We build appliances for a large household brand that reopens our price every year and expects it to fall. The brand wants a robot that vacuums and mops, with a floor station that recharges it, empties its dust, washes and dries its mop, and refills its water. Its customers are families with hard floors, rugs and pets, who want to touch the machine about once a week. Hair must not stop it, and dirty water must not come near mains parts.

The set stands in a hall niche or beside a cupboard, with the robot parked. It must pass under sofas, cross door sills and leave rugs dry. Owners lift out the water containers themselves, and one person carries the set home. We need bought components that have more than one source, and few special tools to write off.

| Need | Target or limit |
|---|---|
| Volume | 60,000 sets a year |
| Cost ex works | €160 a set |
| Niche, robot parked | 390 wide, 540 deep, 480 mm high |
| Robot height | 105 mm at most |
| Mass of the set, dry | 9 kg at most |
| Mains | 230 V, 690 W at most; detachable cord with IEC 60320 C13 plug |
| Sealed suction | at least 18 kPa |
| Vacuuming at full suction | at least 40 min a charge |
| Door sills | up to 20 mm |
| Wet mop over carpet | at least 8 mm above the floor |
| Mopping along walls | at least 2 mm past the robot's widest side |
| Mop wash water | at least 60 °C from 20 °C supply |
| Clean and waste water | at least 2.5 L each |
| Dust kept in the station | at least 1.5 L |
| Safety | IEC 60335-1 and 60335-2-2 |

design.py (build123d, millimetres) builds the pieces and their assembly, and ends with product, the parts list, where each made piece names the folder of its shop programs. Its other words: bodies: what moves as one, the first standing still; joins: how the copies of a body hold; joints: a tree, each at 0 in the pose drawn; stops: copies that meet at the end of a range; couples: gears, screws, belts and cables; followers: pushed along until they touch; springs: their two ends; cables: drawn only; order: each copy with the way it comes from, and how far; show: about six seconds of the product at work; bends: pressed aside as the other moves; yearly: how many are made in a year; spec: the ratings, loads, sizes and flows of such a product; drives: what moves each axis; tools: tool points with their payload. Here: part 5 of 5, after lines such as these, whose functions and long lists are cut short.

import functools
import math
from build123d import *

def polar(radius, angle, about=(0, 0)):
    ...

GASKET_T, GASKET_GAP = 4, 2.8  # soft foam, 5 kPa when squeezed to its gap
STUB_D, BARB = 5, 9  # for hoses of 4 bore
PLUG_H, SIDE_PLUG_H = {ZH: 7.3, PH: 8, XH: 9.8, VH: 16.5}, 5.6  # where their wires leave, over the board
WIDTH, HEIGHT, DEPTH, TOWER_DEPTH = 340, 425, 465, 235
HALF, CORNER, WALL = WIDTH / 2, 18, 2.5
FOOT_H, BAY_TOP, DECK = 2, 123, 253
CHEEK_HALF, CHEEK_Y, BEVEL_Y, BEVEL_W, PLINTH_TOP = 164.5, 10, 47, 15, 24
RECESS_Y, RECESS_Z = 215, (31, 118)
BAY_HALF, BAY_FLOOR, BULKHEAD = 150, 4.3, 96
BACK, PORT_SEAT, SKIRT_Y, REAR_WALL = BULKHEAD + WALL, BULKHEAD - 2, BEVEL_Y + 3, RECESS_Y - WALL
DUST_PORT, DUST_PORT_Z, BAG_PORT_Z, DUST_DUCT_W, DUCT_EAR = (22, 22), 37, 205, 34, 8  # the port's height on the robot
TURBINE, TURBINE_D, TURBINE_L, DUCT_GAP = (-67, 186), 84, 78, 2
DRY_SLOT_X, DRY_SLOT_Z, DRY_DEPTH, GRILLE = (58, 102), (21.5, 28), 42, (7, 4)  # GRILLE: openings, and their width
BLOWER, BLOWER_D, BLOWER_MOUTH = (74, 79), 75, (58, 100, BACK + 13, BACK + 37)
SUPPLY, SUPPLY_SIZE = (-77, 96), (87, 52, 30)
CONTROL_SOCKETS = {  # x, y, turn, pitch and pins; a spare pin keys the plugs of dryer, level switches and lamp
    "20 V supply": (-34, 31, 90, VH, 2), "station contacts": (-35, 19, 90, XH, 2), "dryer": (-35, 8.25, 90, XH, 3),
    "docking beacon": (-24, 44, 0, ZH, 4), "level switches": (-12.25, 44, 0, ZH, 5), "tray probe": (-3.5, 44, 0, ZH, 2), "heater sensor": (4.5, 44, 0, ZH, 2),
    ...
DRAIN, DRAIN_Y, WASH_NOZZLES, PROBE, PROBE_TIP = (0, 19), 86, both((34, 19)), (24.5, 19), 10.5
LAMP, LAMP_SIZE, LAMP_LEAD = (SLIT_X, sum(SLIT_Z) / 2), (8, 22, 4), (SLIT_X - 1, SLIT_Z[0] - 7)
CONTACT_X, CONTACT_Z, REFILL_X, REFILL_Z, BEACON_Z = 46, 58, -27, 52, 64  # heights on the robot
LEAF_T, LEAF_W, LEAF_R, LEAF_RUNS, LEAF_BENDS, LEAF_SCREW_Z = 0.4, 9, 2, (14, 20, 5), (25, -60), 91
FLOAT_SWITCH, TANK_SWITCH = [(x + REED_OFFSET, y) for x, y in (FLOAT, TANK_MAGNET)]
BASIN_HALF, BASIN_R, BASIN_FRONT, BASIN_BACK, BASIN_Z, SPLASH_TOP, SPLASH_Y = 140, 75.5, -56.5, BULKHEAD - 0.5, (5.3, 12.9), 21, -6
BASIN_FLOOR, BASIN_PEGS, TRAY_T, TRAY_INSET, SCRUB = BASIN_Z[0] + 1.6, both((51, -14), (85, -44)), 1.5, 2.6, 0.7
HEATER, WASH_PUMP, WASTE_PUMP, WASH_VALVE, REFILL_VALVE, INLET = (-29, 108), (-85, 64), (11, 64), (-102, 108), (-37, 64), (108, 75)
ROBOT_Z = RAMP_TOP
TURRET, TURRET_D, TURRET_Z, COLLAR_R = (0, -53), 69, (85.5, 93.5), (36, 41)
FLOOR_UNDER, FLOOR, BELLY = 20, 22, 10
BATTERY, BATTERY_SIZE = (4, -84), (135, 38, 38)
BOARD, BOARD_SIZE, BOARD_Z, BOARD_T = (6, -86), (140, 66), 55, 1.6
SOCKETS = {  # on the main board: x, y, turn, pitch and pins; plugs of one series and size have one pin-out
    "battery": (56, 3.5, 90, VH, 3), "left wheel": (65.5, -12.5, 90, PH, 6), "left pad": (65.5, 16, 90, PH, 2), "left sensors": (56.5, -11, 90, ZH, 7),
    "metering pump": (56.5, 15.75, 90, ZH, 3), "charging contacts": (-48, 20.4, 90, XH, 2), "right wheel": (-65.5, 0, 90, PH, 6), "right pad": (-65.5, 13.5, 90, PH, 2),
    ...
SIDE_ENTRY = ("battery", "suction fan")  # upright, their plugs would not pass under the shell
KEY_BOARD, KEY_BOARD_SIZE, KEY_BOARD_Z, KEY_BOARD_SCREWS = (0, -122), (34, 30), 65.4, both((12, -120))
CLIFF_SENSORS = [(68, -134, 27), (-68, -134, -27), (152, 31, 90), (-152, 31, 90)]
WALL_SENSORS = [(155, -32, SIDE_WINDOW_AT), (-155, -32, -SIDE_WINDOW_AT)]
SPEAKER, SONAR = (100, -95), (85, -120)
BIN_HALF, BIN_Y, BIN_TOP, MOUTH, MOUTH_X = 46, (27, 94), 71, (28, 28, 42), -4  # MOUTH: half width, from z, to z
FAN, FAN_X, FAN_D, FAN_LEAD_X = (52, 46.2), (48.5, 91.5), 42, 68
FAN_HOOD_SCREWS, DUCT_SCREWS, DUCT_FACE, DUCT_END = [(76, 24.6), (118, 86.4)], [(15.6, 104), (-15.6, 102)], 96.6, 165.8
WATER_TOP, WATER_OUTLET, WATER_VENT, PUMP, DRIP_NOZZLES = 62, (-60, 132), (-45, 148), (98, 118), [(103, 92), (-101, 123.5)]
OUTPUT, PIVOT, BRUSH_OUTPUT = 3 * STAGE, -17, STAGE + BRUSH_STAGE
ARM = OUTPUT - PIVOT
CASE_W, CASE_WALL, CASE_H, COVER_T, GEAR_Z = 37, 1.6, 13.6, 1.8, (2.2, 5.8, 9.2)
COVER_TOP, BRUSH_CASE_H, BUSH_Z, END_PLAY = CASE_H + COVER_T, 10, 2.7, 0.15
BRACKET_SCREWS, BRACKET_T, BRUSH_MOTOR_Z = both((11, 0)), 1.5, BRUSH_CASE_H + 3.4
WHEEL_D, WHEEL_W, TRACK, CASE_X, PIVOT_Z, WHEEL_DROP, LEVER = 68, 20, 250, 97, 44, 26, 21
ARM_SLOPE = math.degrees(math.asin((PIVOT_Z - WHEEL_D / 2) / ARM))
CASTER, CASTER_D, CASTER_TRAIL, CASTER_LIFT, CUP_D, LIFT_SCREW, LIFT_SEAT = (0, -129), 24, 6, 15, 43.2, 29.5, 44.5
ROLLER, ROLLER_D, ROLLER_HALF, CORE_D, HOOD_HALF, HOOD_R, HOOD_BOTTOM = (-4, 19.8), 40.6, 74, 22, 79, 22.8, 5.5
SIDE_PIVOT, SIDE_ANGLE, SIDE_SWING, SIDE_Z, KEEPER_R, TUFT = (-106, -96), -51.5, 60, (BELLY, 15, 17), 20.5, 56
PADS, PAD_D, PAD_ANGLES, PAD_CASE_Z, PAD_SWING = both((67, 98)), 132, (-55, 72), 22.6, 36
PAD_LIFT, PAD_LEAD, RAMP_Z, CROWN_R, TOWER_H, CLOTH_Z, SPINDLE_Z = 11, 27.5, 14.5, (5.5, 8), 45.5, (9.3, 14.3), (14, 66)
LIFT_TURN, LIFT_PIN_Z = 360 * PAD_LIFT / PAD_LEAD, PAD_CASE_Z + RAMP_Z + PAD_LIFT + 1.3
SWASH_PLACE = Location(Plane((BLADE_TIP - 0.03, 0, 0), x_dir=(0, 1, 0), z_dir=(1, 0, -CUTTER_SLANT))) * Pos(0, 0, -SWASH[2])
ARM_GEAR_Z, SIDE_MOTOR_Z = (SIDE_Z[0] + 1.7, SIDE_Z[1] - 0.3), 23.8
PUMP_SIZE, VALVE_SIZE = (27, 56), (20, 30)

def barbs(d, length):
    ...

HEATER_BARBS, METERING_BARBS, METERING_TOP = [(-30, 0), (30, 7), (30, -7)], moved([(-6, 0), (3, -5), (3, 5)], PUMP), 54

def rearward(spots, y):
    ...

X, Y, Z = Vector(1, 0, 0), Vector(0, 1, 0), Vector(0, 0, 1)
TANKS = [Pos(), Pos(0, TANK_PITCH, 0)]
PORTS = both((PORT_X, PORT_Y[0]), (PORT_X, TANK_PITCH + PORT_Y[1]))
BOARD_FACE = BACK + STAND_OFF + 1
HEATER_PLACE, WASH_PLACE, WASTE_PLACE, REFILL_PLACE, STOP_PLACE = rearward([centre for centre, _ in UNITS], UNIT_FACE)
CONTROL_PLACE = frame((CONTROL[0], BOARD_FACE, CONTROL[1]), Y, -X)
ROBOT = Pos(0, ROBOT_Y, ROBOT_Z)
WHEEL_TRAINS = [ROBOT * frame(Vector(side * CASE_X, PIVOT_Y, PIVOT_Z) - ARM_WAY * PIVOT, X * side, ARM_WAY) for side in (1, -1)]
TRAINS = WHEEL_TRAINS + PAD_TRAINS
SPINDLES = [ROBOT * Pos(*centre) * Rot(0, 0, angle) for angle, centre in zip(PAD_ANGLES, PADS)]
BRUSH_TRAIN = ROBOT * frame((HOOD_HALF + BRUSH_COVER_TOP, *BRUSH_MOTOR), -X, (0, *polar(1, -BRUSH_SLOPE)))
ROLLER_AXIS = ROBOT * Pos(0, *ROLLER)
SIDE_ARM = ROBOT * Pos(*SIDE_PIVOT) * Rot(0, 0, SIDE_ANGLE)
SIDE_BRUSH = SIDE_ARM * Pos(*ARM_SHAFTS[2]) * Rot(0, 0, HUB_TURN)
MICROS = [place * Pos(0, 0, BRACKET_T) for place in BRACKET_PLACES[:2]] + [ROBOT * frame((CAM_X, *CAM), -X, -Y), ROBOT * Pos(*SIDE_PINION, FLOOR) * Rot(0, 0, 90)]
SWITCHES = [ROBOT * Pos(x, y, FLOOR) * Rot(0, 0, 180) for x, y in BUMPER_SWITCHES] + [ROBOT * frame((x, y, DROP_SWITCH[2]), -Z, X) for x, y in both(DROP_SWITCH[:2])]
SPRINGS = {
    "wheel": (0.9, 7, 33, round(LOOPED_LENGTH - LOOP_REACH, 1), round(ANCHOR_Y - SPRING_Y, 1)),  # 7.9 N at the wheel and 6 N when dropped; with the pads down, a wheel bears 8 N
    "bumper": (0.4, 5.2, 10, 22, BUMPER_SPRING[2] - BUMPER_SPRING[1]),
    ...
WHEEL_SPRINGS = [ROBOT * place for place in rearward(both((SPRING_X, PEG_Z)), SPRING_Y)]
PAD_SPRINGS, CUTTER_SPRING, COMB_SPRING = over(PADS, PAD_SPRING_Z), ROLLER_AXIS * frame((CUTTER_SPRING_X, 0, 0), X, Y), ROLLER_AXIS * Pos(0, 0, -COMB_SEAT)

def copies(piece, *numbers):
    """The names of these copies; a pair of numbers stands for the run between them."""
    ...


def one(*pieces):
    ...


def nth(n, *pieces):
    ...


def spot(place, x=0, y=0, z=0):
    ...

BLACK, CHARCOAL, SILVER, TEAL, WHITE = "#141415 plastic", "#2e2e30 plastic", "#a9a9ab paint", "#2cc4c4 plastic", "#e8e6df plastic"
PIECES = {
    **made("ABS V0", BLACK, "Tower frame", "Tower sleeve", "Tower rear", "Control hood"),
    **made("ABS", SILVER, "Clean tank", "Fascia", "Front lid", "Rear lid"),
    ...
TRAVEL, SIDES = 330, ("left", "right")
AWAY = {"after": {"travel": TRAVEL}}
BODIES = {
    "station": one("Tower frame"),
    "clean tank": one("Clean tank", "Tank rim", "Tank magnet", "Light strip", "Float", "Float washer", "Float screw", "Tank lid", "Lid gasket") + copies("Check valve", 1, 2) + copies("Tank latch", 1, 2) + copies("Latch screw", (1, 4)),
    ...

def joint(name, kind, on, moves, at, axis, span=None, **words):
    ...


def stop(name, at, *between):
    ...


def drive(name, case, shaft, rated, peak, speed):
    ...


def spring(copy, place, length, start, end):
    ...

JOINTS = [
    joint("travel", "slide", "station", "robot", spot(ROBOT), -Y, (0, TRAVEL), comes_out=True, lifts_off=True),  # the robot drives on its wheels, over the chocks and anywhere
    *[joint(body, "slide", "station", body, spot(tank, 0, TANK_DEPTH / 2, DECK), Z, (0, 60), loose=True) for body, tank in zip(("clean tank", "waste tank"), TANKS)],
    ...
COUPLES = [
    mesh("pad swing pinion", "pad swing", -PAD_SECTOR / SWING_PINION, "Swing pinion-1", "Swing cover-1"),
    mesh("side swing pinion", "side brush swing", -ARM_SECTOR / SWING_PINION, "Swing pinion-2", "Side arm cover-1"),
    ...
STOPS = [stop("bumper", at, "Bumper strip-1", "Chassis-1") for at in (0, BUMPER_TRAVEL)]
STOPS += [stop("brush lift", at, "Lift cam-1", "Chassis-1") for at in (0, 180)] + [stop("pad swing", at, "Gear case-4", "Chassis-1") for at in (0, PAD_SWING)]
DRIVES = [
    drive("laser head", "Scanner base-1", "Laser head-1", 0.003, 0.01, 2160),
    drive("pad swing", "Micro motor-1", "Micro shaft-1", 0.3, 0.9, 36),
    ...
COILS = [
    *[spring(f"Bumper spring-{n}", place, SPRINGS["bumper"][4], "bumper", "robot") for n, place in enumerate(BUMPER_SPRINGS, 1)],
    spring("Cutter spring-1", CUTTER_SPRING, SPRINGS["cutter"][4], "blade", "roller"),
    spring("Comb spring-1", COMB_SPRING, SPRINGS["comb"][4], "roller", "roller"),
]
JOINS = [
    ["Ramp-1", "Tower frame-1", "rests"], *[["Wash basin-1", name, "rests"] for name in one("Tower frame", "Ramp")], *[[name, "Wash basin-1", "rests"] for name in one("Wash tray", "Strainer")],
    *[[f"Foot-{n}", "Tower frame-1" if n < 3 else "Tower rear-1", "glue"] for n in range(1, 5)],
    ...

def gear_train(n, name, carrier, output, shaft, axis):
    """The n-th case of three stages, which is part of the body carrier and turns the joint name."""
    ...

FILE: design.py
for n, side in enumerate(SIDES, 1):
    arm, wheel, housing, cover = f"{side} arm", f"{side} wheel", f"{side.title()} wheel housing-1", f"{side.title()} wheel cover-1"
    BODIES[wheel] = nth(n, "Wheel gear", "Wheel hub", "Tyre", "Hub screw")
    JOINTS.append(joint(arm, "hinge", "robot", arm, spot(WHEEL_TRAINS[n - 1], PIVOT, 0, CASE_H), -X, (0, WHEEL_DROP), lifted=True, **AWAY))
    gear_train(n, wheel, arm, f"Wheel gear-{n}", f"Wheel motor shaft-{n}", X)
    STOPS += [stop(arm, 0, f"Gear case-{n}", housing), stop(arm, WHEEL_DROP, cover, housing)]
    DRIVES.append(drive(wheel, f"Wheel motor-{n}", f"Wheel motor shaft-{n}", 0.3, 0.8, 500))
    COILS.append(spring(f"Wheel spring-{n}", WHEEL_SPRINGS[n - 1], SPRINGS["wheel"][4], arm, "robot"))
    JOINS += [[f"Arm pin-{n}", housing, "press"], [f"Wheel bush-{n}", cover, "press"], [f"Tyre-{n}", f"Wheel hub-{n}", "press"]]

    mop, spindle, carrier, hand = f"{side} pad", f"{side} spindle", ("robot", "pad arm")[n - 1], 3 - 2 * n
    BODIES[mop] = [f"{side.title()} pad gear-1", f"{side.title()} ramp cap-1", f"Thrust washer-{n}"]  # the cap rises against its spring when the pad meets the floor
    BODIES[spindle] = nth(n, "Pad spindle", "Lift pin", "Drive pin", "Pad carrier", "Pad magnet", "Pad cloth")
    gear_train(n + 2, mop, carrier, BODIES[mop][0], f"Pad motor shaft-{n}", Z * hand)
    JOINTS.append(joint(f"{mop} lift", "screw", mop, spindle, spot(SPINDLES[n - 1], z=LIFT_PIN_Z), -Z * hand, (0, LIFT_TURN), pitch=PAD_LEAD * hand, holds_by=nth(n, "Drag ring", "Pad spindle"), **AWAY))
    STOPS += [stop(f"{mop} lift", at, f"Lift pin-{n}", BODIES[mop][0]) for at in (0, LIFT_TURN)]
    DRIVES.append(drive(mop, f"Pad motor-{n}", f"Pad motor shaft-{n}", 0.22, 0.7, 1020))
    COILS.append(spring(f"Pad spring-{n}", PAD_SPRINGS[n - 1], SPRINGS["pad"][4], mop, carrier))
    JOINS += [[f"{pin}-{n}", f"Pad spindle-{n}", "press"] for pin in ("Lift pin", "Drive pin")] + [[BODIES[mop][1], BODIES[mop][0], "rests"]]
    # the pads are pulled off by hand, not left in the station, and their cloths hold by hook tape
    JOINS += [[f"Pad magnet-{n}", f"Pad spindle-{n}", "magnet"], [f"Pad magnet-{n}", f"Pad carrier-{n}", "glue"], [f"Pad cloth-{n}", f"Pad carrier-{n}", "glue"]]


# ---------------------------------------------------------------- order of assembly


def put(way, travel, *steps):
    """A step for each name, or list of names, that comes from this way."""
    return [{"put": [names] if isinstance(names, str) else names, "from": [round(v, 4) for v in way], "travel": travel} for names in steps]


def group(name, first, *steps):
    return [{"group": name, "steps": [{"put": [first] if isinstance(first, str) else first}] + [step for run in steps for step in run]}]


def fitted(name, way, travel, first, *steps):
    """Built aside, then put in."""
    return group(name, first, *steps) + put(way, travel, f"@{name}")


def axis_of(place):
    return place.z_axis.direction


def gear_box(n, cover, motor_copies, *inside, bush=()):
    """Fills the n-th gear case and closes it with its cover and motor."""
    up = axis_of(TRAINS[n - 1])
    return [
        *put(up, 40, f"Case bush-{n}", copies("Gear pin", 2 * n - 1, 2 * n), f"Compound gear-{n}", f"Second gear-{n}"),
        *put(up, 60, *inside),
        *fitted(f"cover {n}", up, 50, cover, put(up, 50, motor_copies), put(-up, 30, *bush, f"Motor pinion-{n}", copies("Motor screw", 2 * n - 1, 2 * n))),
        *put(up, 50, copies("Case screw", (4 * n - 3, 4 * n))),
    ]


def wheel_module(n, side):
    out = axis_of(WHEEL_TRAINS[n - 1])
    arm = gear_box(n, f"{side} wheel cover-1", nth(n, "Wheel motor", "Wheel motor shaft"), f"Wheel gear-{n}", bush=[f"Wheel bush-{n}"])
    arm += fitted(f"wheel {n}", out, 40, f"Wheel hub-{n}", put(out, 30, f"Tyre-{n}")) + put(out, 30, f"Hub screw-{n}")
    housing = put(-Z, 60, nth(n, "Drop switch", "Drop lever")) + put(-Z, 60, f"Wheel spring-{n}") + fitted(f"arm {n}", -Z, 70, f"Gear case-{n}", arm) + put(out, 50, f"Arm pin-{n}")
    return fitted(f"wheel module {n}", Z, 90, f"{side} wheel housing-1", housing)


def pad_module(n, side, cover):
    along = SPINDLES[n - 1].x_axis.direction
    box = gear_box(n + 2, cover, nth(n, "Pad motor", "Pad motor shaft"), f"{side} pad gear-1", f"@spindle {n}", f"{side} ramp cap-1", f"Thrust washer-{n}", f"Pad spring-{n}")
    return [
        *fitted(f"pad module {n}", Z, 70, f"Gear case-{n + 2}", group(f"spindle {n}", f"Pad spindle-{n}", put(along, 20, f"Lift pin-{n}")), put(Z, 20, f"Drag ring-{n}"), box),
        *put(Z, 40, f"Post washer-{n}", f"Post screw-{n}"),
        *put(along, 12, f"Drive pin-{n}"),
    ]


def micro_drive(n, bracket, motor_copies, *pinion):
    steps = put(Z, 30, motor_copies) + put(-Z, 30, copies("Micro screw", 2 * n - 1, 2 * n), *pinion)
    return group(f"micro drive {n}", bracket, steps)


def tank(n, body, valves, on_lid=(), under_floor=()):
    latches = put(-Z, 20, *copies("Tank latch", 2 * n - 1, 2 * n))
    lid = put(-Z, 30, f"Lid gasket-{n}", *on_lid) + latches + put(-Z, 50, copies("Latch screw", (4 * n - 3, 4 * n)))
    inside = put(Z, 170, valves, f"Float-{n}", f"Float washer-{n}", f"Float screw-{n}") + put(Z, 10, f"Tank rim-{n}") + put(-Z, 20, *under_floor)
    return fitted(f"tank {n}", Z, 30, body, inside, fitted(f"lid {n}", Z, 60, f"Tank lid-{n}", lid))


BRUSH_WAY = axis_of(BRUSH_TRAIN)
CASTER_STEPS = [
    *micro_drive(1, "Motor bracket-1", one("Lift motor", "Lead screw")),
    *fitted("caster", Z, 60, "Caster cup-1", put(X, 20, "Lift nut-1"), fitted("fork", -Z, 40, "Caster fork-1", put(-Z, 30, "Caster wheel-1"), put(X, 25, "Caster axle-1")), put(Z, 20, "Stem washer-1", "Stem screw-1")),
    *put(Z, 30, "@micro drive 1", copies("Bracket screw", 1, 2)),
]
SIDE_STEPS = [
    *fitted("side arm", -Z, 70, "Side arm cover-1", put(Z, 30, one("Side motor", "Side motor shaft")), put(-Z, 30, copies("Side motor screw", 1, 2), "Arm gear-1", "Arm gear-2", "Side brush gear-1", "Side arm-1", copies("Arm screw", (1, 4)))),
    *put(Z, 40, ["Micro motor-3", "Micro shaft-3"]),
    *put(-Z, 25, "Keeper washer-1", "Keeper screw-1", copies("Long micro screw", 1, 2), "Swing pinion-2"),
]
DECK_STEPS = [
    *group("cam drive", ["Micro motor-2", "Micro shaft-2"], put(X, 15, "Lift cam-1")),
    *put(Z, 40, "@cam drive", "Motor bracket-2", copies("Bracket screw", 5, 6)),
    *group("brush cover", "Brush cover-1", put(BRUSH_WAY, 30, one("Brush motor", "Brush motor shaft")), put(-BRUSH_WAY, 20, "Brush pinion-1", copies("Brush motor screw", 1, 2))),
    *group("brush drive", "Brush case-1", put(BRUSH_WAY, 30, "Idler pin-1", "Brush idler-1", "Roller gear-1", "@brush cover"), put(-BRUSH_WAY, 25, copies("Brush case screw", 1, 2))),
    *fitted("deck", Z, 70, "Brush deck-1", put(-BRUSH_WAY, 50, "@brush drive", copies("Brush case screw", 3, 4)), put(Y, 10, "Throat gasket-1")),
    *put(Z, 40, copies("Deck washer", 1, 2), copies("Deck screw", 1, 2)),
]
ROLLER_STEPS = [
    *group("roller cap", "Roller cap-1", put(axis_of(SWASH_PLACE), 10, one("Swash inner ring", "Swash outer ring"))),
    *group("roller", "Roller shell-2", put(Z, 20, "Comb spring-1", "Fixed comb-1"), fitted("blade", Z, 20, "Moving blade-1", put(X, 15, "Cutter spring-1")), put(Z, 20, "Roller shell-1"), put(X, 75, "Left roller sleeve-1"), put(-X, 75, "Right roller sleeve-1", "@roller cap")),
    {"put": ["@roller"], "turn": {"at": spot(ROLLER_AXIS, HOOD_HALF), "axis": [0, 1, 0], "angle": -8}, "path": [[-9, 0, -1.3], [0, 0, -50]]},
    *put(-Z, 20, "Brush guard-1"),
]
SHELL_STEPS = [
    *put(Z, 30, copies("Lid magnet", (1, 8)), "Key pad-1", "Turret cap-1"),
    *put(-Z, 30, copies("Turret screw", (1, 3)), "Key board-1", copies("Key board screw", 1, 2)),
    *fitted("scanner", -Z, 40, one("Scanner base", "Laser head"), put(Z, 20, "Turret ring-1")), *put(-Z, 40, copies("Scanner screw", (1, 4))),
    *put(-Y, 15, "Docking receiver-1"), *put(Y, 15, copies("Robot contact", 1, 2)),
]
ROBOT_STEPS = [
    *put(Z, 50, copies("Cliff sensor", (1, 4)) + copies("Wall sensor", 1, 2) + one("Speaker", "Carpet sensor"), *[nth(n, "Bumper switch", "Bumper lever") for n in (1, 2)]),
    *CASTER_STEPS, *DECK_STEPS,
    *wheel_module(1, "Left"), *wheel_module(2, "Right"), *put(Z, 60, copies("Housing screw", (1, 6))),
    *pad_module(1, "Left", "Pad cover-1"), *pad_module(2, "Right", "Swing cover-1"),
    *micro_drive(2, "Swing bracket-1", one("Micro motor", "Micro shaft"), "Swing pinion-1"), *put(Z, 50, "@micro drive 2", copies("Bracket screw", 3, 4)),
    *fitted("fan", Z, 60, "Suction fan-1", put(-X, 10, "Fan gasket-1")), *put(Z, 60, "Fan hood-1"),
    *fitted("duct", Z, 60, "Emptying duct-1", put(-Y, 10, "Port gasket-2"), put(Y, 10, "Port gasket-3")), *put(-Z, 25, copies("Floor screw", (1, 4))),
    *fitted("water tank", Z, 60, "Water tank-1", put(Y, 15, "Refill valve-1"), put(Z, 50, "Water tank lid-1", "Dip tube-1", "Vent membrane-1")),
    *put(Z, 50, one("Camera", "Metering pump"), copies("Module screw", (1, 4)), "Main board-1", copies("Board screw", (1, 4))),
    *fitted("bumper", Z, 80, "Bumper-1", put(Y, 20, "Front window-1"), put(-X, 20, "Side window-1"), put(X, 20, "Side window-2")),
    *put(-Z, 30, "Bumper strip-1", copies("Bumper screw", (1, 6)), copies("Guide washer", 1, 2), copies("Guide screw", 1, 2), copies("Bumper spring", 1, 2)),
    *SIDE_STEPS,
    *fitted("shell", Z, 70, "Upper shell-1", SHELL_STEPS), *put(Z, 25, copies("Shell screw", (1, 6))),
    *put(-Z, 60, "Battery-1", "Bottom cover-1", copies("Cover screw", (1, 4))),
    *ROLLER_STEPS,
    *fitted("bin", Z, 60, "Bin-1", put(Z, 60, "Inlet flap-1", "Filter-1", "Bin lid-1"), put(Y, 10, "Emptying flap-1")),
    *fitted("front lid", Z, 30, "Front lid-1", put(-Z, 10, copies("Lid magnet", (13, 16)))), *fitted("rear lid", Z, 30, "Rear lid-1", put(-Z, 10, copies("Lid magnet", (9, 12)))),
    *fitted("side brush", -Z, 15, "Side brush hub-1", *[put((SIDE_BRUSH * Rot(0, 0, 90 * k)).x_axis.direction, 10, f"Bristle tuft-{k + 1}") for k in (0, 1)]), *put(-Z, 15, "Side brush screw-1"),
    *[step for n in (1, 2) for step in fitted(f"pad {n}", -Z, 20, f"Pad carrier-{n}", put(-Z, 15, f"Pad magnet-{n}", f"Pad cloth-{n}"))],
]
REAR_STEPS = [
    *put(Z, 30, copies("Port seal", 3, 4), "Port pin-3"), *put(-Z, 20, "Level switch-2"),
    *put(Y, 40, "Mains inlet-1", copies("Inlet screw", 1, 2)),
]

ORDER = [
    {"put": ["Tower frame-1"]},
    {"put": ["Ramp-1"], "path": [[0, 0, 5], [0, -30, 0]]},
    {"put": ["Wash basin-1"], "turn": {"at": [0, BASIN_BACK, BASIN_Z[0]], "axis": [1, 0, 0], "angle": -1.5}, "path": [[0, -15, 0], [0, 0, 20], [0, -150, 0]]},
    *put(-Y, 100, one("Door gasket", "Port gasket", "Refill nozzle", "Status lamp") + copies("Door magnet", (1, 4)) + copies("Station contact", 1, 2), copies("Contact screw", 1, 2)),
    {"put": one("Drain elbow", "Level probe"), "path": [[0, -16, 0], [0, 0, 20], [0, -100, 0]]},
    *put(Y, 40, one("Docking beacon", "Duct gasket"), "Dust duct-1"),
    *fitted("drying duct", Y, 50, "Drying duct-1", put(-Y, 45, "Air heater-1")),
    *fitted("turbine", Y, 40, "Turbine housing-1", fitted("turbine in rubber", -Y, 90, "Emptying turbine-1", put(Y, 15, "Turbine mount-1"), put(-Y, 15, "Turbine gasket-1"))),
    *put(Y, 90, copies("Duct screw", (1, 9)), one("Drying blower", "Power supply", "Control board"), copies("Bulkhead screw", (1, 10)), "Control hood-1", copies("Duct screw", 10, 11)),
    *fitted("pumps", Y, 60, "Pump carrier-1", put(Y, 50, ["Water heater-1"] + copies("Station pump", 1, 2) + copies("Solenoid valve", 1, 2), copies("Unit screw", (1, 10)))),
    *put(Y, 90, copies("Duct screw", (12, 15))), {"put": copies("Hose clip", (1, 13)), "in_place": "opened"},
    *fitted("sleeve", Y, 190, "Tower sleeve-1", put(-Z, 20, ["Seam gutter-1"] + copies("Level switch", 1, 3))), *put(Z, 30, copies("Port seal", 1, 2), copies("Port pin", 1, 2)),
    *fitted("rear", Y, 120, "Tower rear-1", REAR_STEPS), *put(Y, 120, copies("Tower screw", (1, 6))), *put(-Z, 10, copies("Foot", (1, 4))),
    {"put": ["Strainer-1"], "path": [[0, -12, 0], [0, 0, 20], [0, -100, 0]]},
    {"put": ["Wash tray-1"], "turn": {"at": [0, BASIN_BACK - 2.6, BASIN_FLOOR], "axis": [1, 0, 0], "angle": -11}, "path": [[0, -12, 0], [0, 0, 20], [0, -100, 0]]},
    *put(-Y, 100, "Dust bag-1"), *fitted("fascia", -Y, 50, "Fascia-1", put(Y, 15, copies("Door magnet", (5, 8)) + ["Status lens-1"])),
    *tank(1, "Clean tank-1", copies("Check valve", 1, 2), ["Light strip-1"], ["Tank magnet-1"]), *tank(2, "Waste tank-1", "Check valve-3"),
    *fitted("robot", -Y, TRAVEL, "Chassis-1", ROBOT_STEPS),
]


# ---------------------------------------------------------------- cables and hoses


def terminal(place, at, heading, body=None, spread=(0, 0, 0), run=()):
    """Where a cable leaves a part, its heading there, the body if that moves, the step from there to each of two tags, and its further points and headings in a plug."""
    turned_by = lambda way: (place * Pos(way)).position - place.position
    return [((place * Pos(*point)).position, turned_by(way)) for point, way in ((at, heading), *run)], body, turned_by(Vector(spread))


def socket(name, first=1, second=2):
    """Two pins of a plug on the main board or the control board."""
    place, sockets = (ROBOT * Pos(*BOARD, BOARD_Z), SOCKETS) if name in SOCKETS else (CONTROL_PLACE, CONTROL_SOCKETS)
    x, y, turn, pitch, pins = sockets[name]
    at, out = Vector(*polar(pitch * (first + second - pins - 1) / 2, turn, (x, y)), BOARD_T), Vector(polar(1, turn - 90))
    run = [(at + Z * SIDE_PLUG_H + out * length, out) for length in (SIDE_PLUG_H, PLUG_H[pitch] + 3)] if name in SIDE_ENTRY else [(at + Z * PLUG_H[pitch], Z)]
    return terminal(place, at, Z, spread=polar(pitch * (second - first) / 2, turn), run=run)


def pin(name, number):
    return socket(name, number, number)


def cable(home, finishes, d, start, end, *way):
    """A core of each finish, side by side, from one terminal to another through points in the frame of the body home."""
    (run, _, first), ([(last, inward)], body, spread) = start, end
    points = [point for point, _ in run] + [((ROBOT if home == "robot" else STATION) * Pos(*at)).position for at in way] + [last]
    legs = [(b - a).normalized() for a, b in zip(points, points[1:])][len(run) - 1:]
    headings = [heading for _, heading in run] + [(a + b).normalized() for a, b in zip(legs, legs[1:])] + [-inward]
    bodies = [home] * (len(points) - 1) + [body or home]
    sides = [first.normalized() * d / 2 if len(finishes) > 1 else Vector()]
    for before, heading in zip(headings, headings[1:]):
        sides.append(sides[-1] - (before + heading) * (sides[-1].dot(heading) / (1 + before.dot(heading))))
    sides[:len(run)] = [first] * len(run)
    if spread.length:
        sides[-1] = spread * math.copysign(1, spread.dot(sides[-1]))
    stations = list(zip(bodies, points, headings, sides))
    return [{"d": d, "finish": finish, "through": [[body, spot(Pos(point + side * hand)), spot(Pos(heading))] for body, point, heading, side in stations]} for hand, finish in zip((-1, 1), finishes)]


RED, BROWN, BLUE, EARTH, SILICONE = "#b3261e plastic", "#6b4423 plastic", "#2456a8 plastic", "#7fae2a plastic", "clear silicone hose"
PAIR, MAINS_PAIR = [RED, BLACK], [BROWN, BLUE]
in_robot, in_station = functools.partial(cable, "robot"), functools.partial(cable, "station")
STATION, INLET_PLACE, SUPPLY_PLACE = Pos(), *rearward([INLET], RECESS_Y), *rearward([SUPPLY], BOARD_FACE)
SIGNAL, POWER, HEAVY, MAINS, TUBE, HOSE = 0.9, 1.3, 1.8, 2.1, 3.2, 6

# The hoses are pushed onto barbs and clipped, and bonded to the silicone nipples and elbow. What goes to the rear shell is long enough to draw that back by 60.
# Rails
#   230 V, 3 A: mains inlet with fuse -> supply, and -> two relays of the control board; the water heater is earthed, and the turbine lies in rubber in its housing.
#   20 V, 4.5 A: supply -> control board; from there, by a 2 A fuse and only while the robot is docked -> charging contacts -> the main board's charger, 16.76 V and 1.48 A.
#   14.4 V, 8 A: battery with its protection board and fuse -> main board. 5 V, 3 A and 3.3 V, 0.8 A: a converter and a regulator on each board.
# Robot: each lead has the name of its socket on the main board.
#   Both wheels (with their encoders), both pads and the main brush: a DRV8870 bridge each, limited to 0.8, 1.4 and 1.8 A.
#   Caster lift (0.22 A), brush lift, pad swing and side brush swing (0.11 A): a DRV8870 bridge each; they run to their stops at that limit.
#   Side brush (14.4 V) and metering pump (5 V): a transistor each. Suction fan: 14.4 V, 4.2 A to its own driver, with PWM and tacho.
#   The currents of pads and brushes are measured, and a jammed one is stopped.
#   Laser scanner, camera (on a switched 5 V) and speaker: the radio module. Cliff, wall and carpet sensors, bumper and drop switches, infrared link: the microcontroller.
#   Keys: the microcontroller; either key, or a dropped wheel, puts all bridges to sleep. The power key switches the 5 V on and off, and the dock switches it on.
# Station: each lead has the name of its socket on the control board.
#   Turbine and water heater: a 16 A relay each; they never run together.
#   Wash pump and its shut-off valve, waste pump, refill valve, blower and air heater (20 V), and the status lamp (5 V): a transistor each.
#   The wash pump is pulsed down to 170 mL/min, which the heater brings to 70 C.
#   Infrared link, level switches, the basin's probe and the heater's thermistor: the microcontroller.
CABLES = [
    *in_robot([SILICONE], TUBE, terminal(ROBOT, (WATER_OUTLET[0] + 8, WATER_OUTLET[1], WATER_TOP + 4), X), terminal(ROBOT, (*METERING_BARBS[0], METERING_TOP), Z), (-35, 131, 68), (-24, 131, 68), (30, 128, 64), (83, 123, 69), (90, 120, 64)),
    *in_robot([SILICONE], TUBE, terminal(ROBOT, (*METERING_BARBS[1], METERING_TOP), Z), terminal(ROBOT, (*DRIP_NOZZLES[0], FLOOR + 9), Z), (110, 103, 70), (116, 87, 61)),
    *in_robot([SILICONE], TUBE, terminal(ROBOT, (*METERING_BARBS[2], METERING_TOP), Z), terminal(ROBOT, (*DRIP_NOZZLES[1], FLOOR + 9), Z), (99, 121, 63), (91, 117, 69), (46, 118, 66), (-20, 117, 68), (-73, 116, 68), (-94, 119, 49), (-99, 122, 41)),
    *in_robot(PAIR, HEAVY, socket("battery", 1, 3), terminal(ROBOT, (BATTERY[0] + BATTERY_SIZE[0] / 2, BATTERY[1], 42), X, spread=(0, 1.5, 0)), (100, -88, 60), (112, -104, 49), (98, -112, 44), (88, -97, 57), (84, -86, 55)),
    *in_robot(PAIR, HEAVY, socket("suction fan"), terminal(ROBOT, (FAN_LEAD_X, FAN[0] - FAN_D / 2, FAN[1]), -Y), (60, -33, 67), (60, -11, 57), (67, 15, 50)),
    *in_robot(PAIR, POWER, socket("main brush"), terminal(BRUSH_TRAIN, (10.9, 0, BRUSH_MOTOR_Z + 39.8), Z, "brush deck"), (49.5, -50.5, 70.5), (34.5, -39.5, 53.5)),
    *in_robot(PAIR, POWER, socket("left wheel"), terminal(TRAINS[0], (0, 8, COVER_TOP + 33.5), Y, "left arm"), (79, -105, 71), (103, -94, 55), (143, -82, 56)),
    *in_robot(PAIR, POWER, socket("right wheel"), terminal(TRAINS[1], (0, -8, COVER_TOP + 33.5), -Y, "right arm"), (-86, -78, 69), (-128, -92, 66)),
    *in_robot(PAIR, POWER, socket("left pad"), terminal(TRAINS[2], (-10.2, 0, COVER_TOP + 32), -X), (64, -58, 71), (25, -19, 55), (5, -5, 66), (-23, 11, 70), (-47, 27, 63), (-52, 100.5, 71), (-20, 105, 64), (10, 127, 67), (14, 138, 71), (23, 153, 70)),
    *in_robot(PAIR, POWER, socket("right pad"), terminal(TRAINS[3], (-10.2, 0, COVER_TOP + 32), -X, "pad arm"), (-64, -66, 71), (-86, -36, 58), (-73, 16, 57)),
    *in_robot(PAIR, SIGNAL, socket("side brush"), terminal(SIDE_ARM, (10.5, 0, SIDE_MOTOR_Z + 41.2), X, "side arm"), (-65, -103, 69), (-86, -113, 71), (-100, -120, 70)),
    *in_robot(PAIR, SIGNAL, socket("caster lift"), terminal(MICROS[0], (0, -2.5, 25), -Y), (39, -117, 70), (40, -122, 71)),
    *in_robot(PAIR, SIGNAL, socket("pad swing"), terminal(MICROS[1], (4, 0, 25.3), X), (-61, -60, 69), (-84, -24, 68), (-85, 14, 68), (-93, 24, 69), (-137, 79, 71)),
    *in_robot(PAIR, SIGNAL, socket("brush lift"), terminal(MICROS[2], (0, 2.5, 25.3), Y), (-55, -57, 68), (-53, -49, 44)),
    *in_robot(PAIR, SIGNAL, socket("side brush swing"), terminal(MICROS[3], (0, 0, 26.5), Z), (-47, -107, 69), (-63, -119, 59)),
    *in_robot(PAIR, SIGNAL, socket("metering pump"), terminal(ROBOT, (PUMP[0], PUMP[1] - 11, 42), -Y), (63, -68, 70), (63, -55, 68), (50, -46, 68), (49, 25, 69), (48, 75, 67), (50, 82, 66), (68, 86, 60)),
    *in_robot(PAIR, SIGNAL, socket("laser scanner"), terminal(ROBOT, (-35, TURRET[1] + 10, 67), -X), (-50, -43, 67), (-44, -40, 63)),
    *in_robot(PAIR, SIGNAL, socket("camera"), terminal(ROBOT, (10, -154, 52), Y), (22.5, -128, 64), (12, -117, 49)),
    *in_robot(PAIR, SIGNAL, socket("keys"), terminal(ROBOT * Pos(*KEY_BOARD, KEY_BOARD_Z), (-14, -8, BOARD_T + 1), -X), (-27, -117, 68), (-21, -123, 71)),
    *in_robot(PAIR, SIGNAL, socket("speaker"), terminal(ROBOT, (*SPEAKER, FLOOR + 5), Z), (49, -114, 69), (69, -116, 64)),
    *in_robot(PAIR, SIGNAL, socket("carpet sensor"), terminal(ROBOT, (*SONAR, FLOOR + 9), Z), (60, -118, 68)),
    *in_robot([RED], POWER, pin("charging contacts", 1), terminal(ROBOT, (CONTACT_X, 165, CONTACT_Z), -Y), (-40, -59, 71), (-48, -30, 61), (-50, 91, 59), (-14, 104, 58), (24, 155, 58)),
    *in_robot([BLACK], POWER, pin("charging contacts", 2), terminal(ROBOT, (-CONTACT_X, 165, CONTACT_Z - 0.5), Vector(0, *polar(1, 150))), (-45, -57, 71), (-50, -20, 65), (-49, 22, 65), (-49, 92, 66), (-46, 145, 70), (-49, 155, 70), (-46, 160, 60)),
    *in_robot(PAIR, SIGNAL, socket("docking receiver"), terminal(ROBOT, (-REFILL_X, 162.3, BEACON_Z), -Y), (-53, -48, 69), (-51, 89, 68.5), (-18.5, 105, 62)),
    *in_robot(PAIR, SIGNAL, socket("left sensors", 6, 2), terminal(SWITCHES[0], (-2.5, -4, 3.15), Z, spread=(2.5, 0, 0)), (52, -112, 66), (44, -137, 33)),
    *in_robot(PAIR, SIGNAL, socket("left sensors"), terminal(ROBOT, (*CLIFF_SENSORS[0][:2], FLOOR + 8), Z), (66, -112, 67), (65, -131, 37)),
    *in_robot(PAIR, SIGNAL, socket("left sensors"), terminal(ROBOT, (*WALL_SENSORS[0][:2], FLOOR + 28), Z), (64, -98, 70), (81, -94, 68), (120, -83, 60), (139, -81, 59)),
    *in_robot(PAIR, SIGNAL, socket("left sensors"), terminal(ROBOT, (*CLIFF_SENSORS[2][:2], FLOOR + 8), Z), (95, -95, 60), (144, -74, 65), (142, -4, 57)),
    *in_robot(PAIR, SIGNAL, socket("left sensors", 7, 2), terminal(SWITCHES[2], (2.5, -4.95, 2.9), -Y, spread=(2.5, 0, 0)), (71, -92, 70), (115, -85, 58), (145, -80, 63), (145, -64, 51), (134, -62, 55), (133, -45, 56)),
    *in_robot(PAIR, SIGNAL, socket("right sensors", 6, 2), terminal(SWITCHES[1], (2.5, -4, 3.15), Z, spread=(2.5, 0, 0)), (-46, -100, 69), (-46, -120, 58)),
    *in_robot(PAIR, SIGNAL, socket("right sensors"), terminal(ROBOT, (*CLIFF_SENSORS[1][:2], FLOOR + 8), Z), (-59, -103, 68), (-66, -112, 56)),
    *in_robot(PAIR, SIGNAL, socket("right sensors"), terminal(ROBOT, (*WALL_SENSORS[1][:2], FLOOR + 28), Z), (-73, -90, 69), (-103, -82, 67), (-140, -81, 60)),
    *in_robot(PAIR, SIGNAL, socket("right sensors"), terminal(ROBOT, (*CLIFF_SENSORS[3][:2], FLOOR + 8), Z), (-65, -78, 67), (-91, 23, 51), (-114, 42, 49), (-140, 41, 45)),
    *in_robot(PAIR, SIGNAL, socket("right sensors", 7, 2), terminal(SWITCHES[3], (2.5, -4.95, 2.9), -Y, spread=(2.5, 0, 0)), (-54.5, -86, 69), (-73.5, -70.5, 70), (-87, -45, 71), (-94, -39, 71.5), (-104, -39.5, 71.5), (-115, -38.5, 71.5), (-121, -38, 70), (-122, -41, 65)),
    *in_station([SILICONE], HOSE, terminal(STATION, (*PORTS[1], DECK - 22), -Z), terminal(STOP_PLACE, barbs(*VALVE_SIZE)[0], Z), (-117, 125, 189), (-141, 170, 146), (-110, 200, 125)),
    *in_station([SILICONE], HOSE, terminal(STOP_PLACE, barbs(*VALVE_SIZE)[1], Z), terminal(WASH_PLACE, barbs(*PUMP_SIZE)[1], Z), (-79, 208, 78)),
    *in_station([SILICONE], HOSE, terminal(WASH_PLACE, barbs(*PUMP_SIZE)[0], Z), terminal(HEATER_PLACE, (*HEATER_BARBS[0], 30 + BARB), Z), (-62, 199.5, 75), (-61, 206, 88), (-59.5, 201, 102)),
    *in_station([SILICONE], HOSE, terminal(HEATER_PLACE, (*HEATER_BARBS[1], 30 + BARB), Z), terminal(STATION, (WASH_NOZZLES[1][0], BACK + BARB, WASH_NOZZLES[1][1]), Y), (-2, 208, 85), (-10, 186, 35), (-28, 150, 22)),
    *in_station([SILICONE], HOSE, terminal(HEATER_PLACE, (*HEATER_BARBS[2], 30 + BARB), Z), terminal(STATION, (WASH_NOZZLES[0][0], BACK + BARB, WASH_NOZZLES[0][1]), Y), (6, 208, 99), (17, 187, 57), (34, 151, 23)),
    *in_station([SILICONE], HOSE, terminal(STATION, (DRAIN[0], DRAIN_Y + 20, DRAIN[1]), Y), terminal(WASTE_PLACE, barbs(*PUMP_SIZE)[1], Z), (7, 150, 19), (24, 191, 12), (31, 207, 40)),
    *in_station([SILICONE], HOSE, terminal(WASTE_PLACE, barbs(*PUMP_SIZE)[0], Z), terminal(STATION, (*PORTS[2], DECK - 22), -Z), (40, 206, 84), (69, 194, 149), (130, 182, 195)),
    *in_station([SILICONE], HOSE, terminal(STATION, (*PORTS[0], DECK - 22), -Z), terminal(REFILL_PLACE, barbs(*VALVE_SIZE)[0], Z), (128, 135, 185), (60, 179, 140), (-11, 199, 130), (-24, 203, 90)),
    *in_station([SILICONE], HOSE, terminal(REFILL_PLACE, barbs(*VALVE_SIZE)[1], Z), terminal(STATION, (REFILL_X, BULKHEAD + 12, REFILL_Z + ROBOT_Z), Y), (-36, 200, 40), (-47, 181, 17), (-36, 143, 33), (-28, 125, 50)),
    *in_station([BROWN], MAINS, pin("mains", 3), terminal(INLET_PLACE, (-7, -3.2, -24), -Z), (35, 134, 151), (52, 122, 124), (61, 154, 130), (81, 157, 122), (95, 169, 130), (130, 183, 125), (139, 165, 117), (102, 179, 87)),
    *in_station([BLUE], MAINS, pin("mains", 1), terminal(INLET_PLACE, (7, -3.2, -24), -Z), (33, 135, 142), (35, 135, 130), (50, 132, 119), (82, 150, 116), (107, 182, 133), (134, 178, 119), (119, 178, 84)),
    *in_station([BROWN], MAINS, terminal(SUPPLY_PLACE, (SUPPLY_SIZE[0] / 2, -3, 24), X), terminal(INLET_PLACE, (-7, -0.8, -24), -Z), (30, 135, 99), (61, 151, 85), (66, 165, 35), (96, 165, 45), (101, 178, 72)),
    *in_station([BLUE], MAINS, terminal(SUPPLY_PLACE, (SUPPLY_SIZE[0] / 2, 3, 24), X), terminal(INLET_PLACE, (7, -0.8, -24), -Z), (33, 136, 96), (54, 147, 87), (71, 159, 29), (106, 162, 40), (115, 178, 72)),
    *in_station([EARTH], MAINS, terminal(HEATER_PLACE, (37, 0, 12), X), terminal(INLET_PLACE, (0, 2, -24), -Z), (60, 165, 100), (78, 178, 40), (104, 170, 45), (108, 180, 69)),
    *in_station(MAINS_PAIR, MAINS, socket("turbine", 1, 3), terminal(STATION, (TURBINE[0], BACK + GASKET_GAP + TURBINE_L, TURBINE[1] - 18), Y), (61, 137.5, 127), (62, 145, 103), (11, 173, 139), (-24, 196, 162), (-56, 197, 168)),
    *in_station([BROWN], MAINS, pin("heater", 1), terminal(HEATER_PLACE, (12, 0, 35), Z), (79, 138, 128), (67, 141, 123), (19, 180, 130), (-14, 195, 122)),
    *in_station([BLUE], MAINS, pin("heater", 3), terminal(HEATER_PLACE, (-12, 0, 35), Z), (74, 139, 122), (54, 136, 123), (14, 178, 142), (-30, 194, 117)),
    *in_station(PAIR, POWER, socket("dryer"), terminal(STATION, (105, BACK + 4, 32.5), X), (103, 127, 179), (105, 124, 128), (120, 122, 92), (116, 106, 38)),
    *in_station(PAIR, POWER, socket("20 V supply"), terminal(SUPPLY_PLACE, (-SUPPLY_SIZE[0] / 2, 0, 16), -X), (96, 133, 206), (78, 125, 189), (52, 132, 176), (49, 132, 137), (-69, 130, 127), (-96, 105, 125), (-127, 118, 98)),
    *in_station([RED], POWER, pin("station contacts", 1), terminal(STATION, (CONTACT_X, BULKHEAD, LEAF_SCREW_Z + 5.5), Y), (99, 126, 191), (93, 122, 129), (71, 104.5, 127), (50, 106, 103)),
    *in_station([BLACK], POWER, pin("station contacts", 2), terminal(STATION, (-CONTACT_X, BULKHEAD, LEAF_SCREW_Z + 5.5), Y), (97, 127, 193), (90, 124, 130), (60, 118, 122), (22, 130, 108), (-17, 130, 106), (-27, 108, 101), (-41, 104, 97)),
    *in_station(PAIR, POWER, socket("wash"), terminal(WASH_PLACE, (-20, 0, PUMP_SIZE[0] + 1), Z), (26, 132, 128), (11, 140, 134), (-41, 188, 116), (-61, 189, 101)),
    *in_station(PAIR, POWER, socket("wash valve"), terminal(STOP_PLACE, (-8, 0, VALVE_SIZE[0] + 1), Z), (46, 128, 200), (48.5, 136.5, 128), (36, 138, 127), (-19, 143, 137), (-98, 173, 132), (-111, 178, 117)),
    *in_station(PAIR, POWER, socket("waste"), terminal(WASTE_PLACE, (-20, 0, PUMP_SIZE[0] + 1), Z), (38, 126, 189), (46, 128, 135), (50, 146, 108), (30, 176, 88), (-4, 184, 72)),
    *in_station(PAIR, POWER, socket("refill valve"), terminal(REFILL_PLACE, (-8, 0, VALVE_SIZE[0] + 1), Z), (30, 126, 184), (41, 134, 161), (45, 129, 131), (44, 149, 116), (9, 173, 91), (-41, 176, 69)),
    *in_station(PAIR, POWER, socket("blower"), terminal(STATION, (BLOWER[0], BOARD_FACE + 20, BLOWER[1] + 35), Z), (44, 127, 177), (68, 132, 151), (74, 129, 128)),
    *in_station(PAIR, SIGNAL, socket("docking beacon"), terminal(STATION, (-REFILL_X, BACK + 4, BEACON_Z + ROBOT_Z), Y), (86, 125, 213), (68, 128, 166), (57, 117, 122), (33, 123, 88), (27, 110, 72)),
    *in_station(PAIR, SIGNAL, socket("tray probe"), terminal(STATION, (PROBE[0], BACK + 3, PROBE[1]), Y), (68, 126, 214), (65, 128, 160), (60, 124, 124), (26, 122, 86), (21, 112, 28)),
    *in_station(PAIR, SIGNAL, socket("heater sensor"), terminal(HEATER_PLACE, (20, -13, 15), -Y), (62, 128, 214), (64, 134, 135), (58, 143, 126), (10, 160, 134), (-7, 163, 128)),
    *in_station(PAIR, SIGNAL, socket("status lamp"), terminal(STATION, (LAMP_LEAD[0], CHEEK_Y - 3.2, LAMP[1] - LAMP_SIZE[1] / 2), -Z), (54, 122, 218), (47, 132, 157), (42, 132, 134), (43, 122, 127), (12, 129, 132), (-18, 129, 134), (-42, 114, 135), (-91, 114, 136), (-119, 91, 132), (-135, 15, 198)),
    *in_station(PAIR, SIGNAL, socket("level switches", 1, 4), terminal(TANKS[0], (FLOAT_SWITCH[0], FLOAT_SWITCH[1] + 3, DECK - WALL - 2.5), Y), (81, 122, 218), (94, 121, 152), (112, 126, 123), (129, 117, 127), (116, 138, 182), (80, 143, 235), (70, 141, 235), (52, 125, 239), (36, 100, 247), (36, 81, 248)),
    *in_station(PAIR, SIGNAL, socket("level switches", 3, 4), terminal(TANKS[0], (TANK_SWITCH[0], TANK_SWITCH[1] + 3, DECK - WALL - 2.5), Y), (72, 124, 219), (82, 131, 200), (93, 131, 160), (109, 128, 126), (115, 116, 153), (115, 116, 204), (115, 116, 228), (85, 100, 246), (85, 90, 247), (86, 81, 247)),
    *in_station(PAIR, SIGNAL, socket("level switches", 2, 4), terminal(TANKS[1], (FLOAT_SWITCH[0], FLOAT_SWITCH[1] - 3, DECK - WALL - 2.5), -Y), (80, 132, 214), (96, 135, 135), (96, 142, 125), (90, 160, 145), (20, 165, 175), (60, 160, 215), (37, 172, 245)),
]

PAST_RAMP = 170
ARM_DOWN = math.degrees(math.asin((PIVOT_Z - WHEEL_D / 2 + ROBOT_Z - 0.1) / ARM)) - ARM_SLOPE


def cleaning(turns, **moves):
    """The brushes, pads and laser after this many turns of the pads."""
    spin = {"left pad": 1, "right pad": 1, "side brush": 1, "main brush": 3, "laser head": 2}
    return {**{name: 360 * turns * rate for name, rate in spin.items()}, **{name.replace("_", " "): value for name, value in moves.items()}}


def driving(distance):
    """The robot this far out of the station; beyond the ramp its wheels and caster reach down to the floor."""
    down = distance > PAST_RAMP
    wheels = {name: value for side in SIDES for name, value in ((f"{side} wheel", math.degrees(2 * distance / WHEEL_D)), (f"{side} arm", down * ARM_DOWN))}
    return {"travel": distance, **wheels, "caster wheel": math.degrees(2 * distance / CASTER_D), "caster lift": down * (ROBOT_Z - 0.1)}


product = {
    "name": "Robot vacuum and mop with wash station",
    "yearly": 60000,
    "pieces": PIECES,
    "bodies": BODIES,
    "joins": JOINS,
    "joints": JOINTS,
    "stops": STOPS,
    "couples": COUPLES,
    "followers": [
        {"joint": "brush deck", "between": ["Brush deck-1", "Lift cam-1"], "toward": -1},
        {"joint": "hair cutter", "between": ["Moving blade-1", "Swash outer ring-1"], "toward": -1},
    ],
    "bends": [
        *[pair for n, side in enumerate(SIDES, 1) for pair in ([f"Bumper lever-{n}", "Bumper-1"], [f"Drop lever-{n}", f"{side.title()} wheel cover-1"])],
        *[nth(n, "Bumper lever", "Bumper screw") for n in (1, 2)], ["Throat gasket-1", "Bin-1"],
    ],
    "springs": COILS,
    "drives": DRIVES,
    "tools": [{"on": "Bin-1", "at": spot(ROBOT, 0, sum(BIN_Y) / 2, MOUTH[2]), "payload_kg": 0.2}],
    "cables": CABLES,
    "order": ORDER,
    "show": [
        {"move": cleaning(0.5) | driving(PAST_RAMP), "seconds": 1, "steady": True},
        {"move": cleaning(1) | driving(TRAVEL), "seconds": 1, "steady": True},
        {"move": cleaning(2, left_pad_lift=LIFT_TURN, right_pad_lift=LIFT_TURN), "seconds": 0.8, "steady": True},
        {"move": cleaning(3, side_brush_swing=SIDE_SWING, pad_swing=PAD_SWING), "seconds": 1, "steady": True},
        {"move": cleaning(4, side_brush_swing=0, pad_swing=0, brush_lift=180), "seconds": 1, "steady": True},
        {"move": cleaning(4, left_pad_lift=0, right_pad_lift=0, brush_lift=0), "seconds": 0.5},
        {"move": driving(PAST_RAMP) | {"laser head": 3240}, "seconds": 0.9, "steady": True},
        {"move": driving(0) | {"laser head": 3600}, "seconds": 0.9, "steady": True},
    ],
    "spec": {
        "size": [WIDTH, DEPTH, HEIGHT],
        "grams": 8000,
        "volts": 230, "watts": 690,  # turbine or water heater, with the supply
        "flows": [
            {"of": "air", "in": spot(ROBOT, 0, ROLLER[0], HOOD_BOTTOM + 2), "out": spot(ROBOT, MOUTH_X, BIN_Y[0], sum(MOUTH[1:]) / 2)},  # floor to inlet flap
            {"of": "air", "in": spot(ROBOT, 0, DUCT_FACE + 5, DUST_PORT_Z), "out": [0, BULKHEAD / 2, BAG_PORT_Z]},  # emptying flap to bag
            {"of": "air", "in": [BLOWER[0], BOARD_FACE + 15, 45], "out": [-sum(DRY_SLOT_X) / 2, BULKHEAD + 1, sum(DRY_SLOT_Z) / 2]},  # blower to pads
        ],
        "hot": {"Water heater-1": 75, "Air heater-1": 80},
    },
}
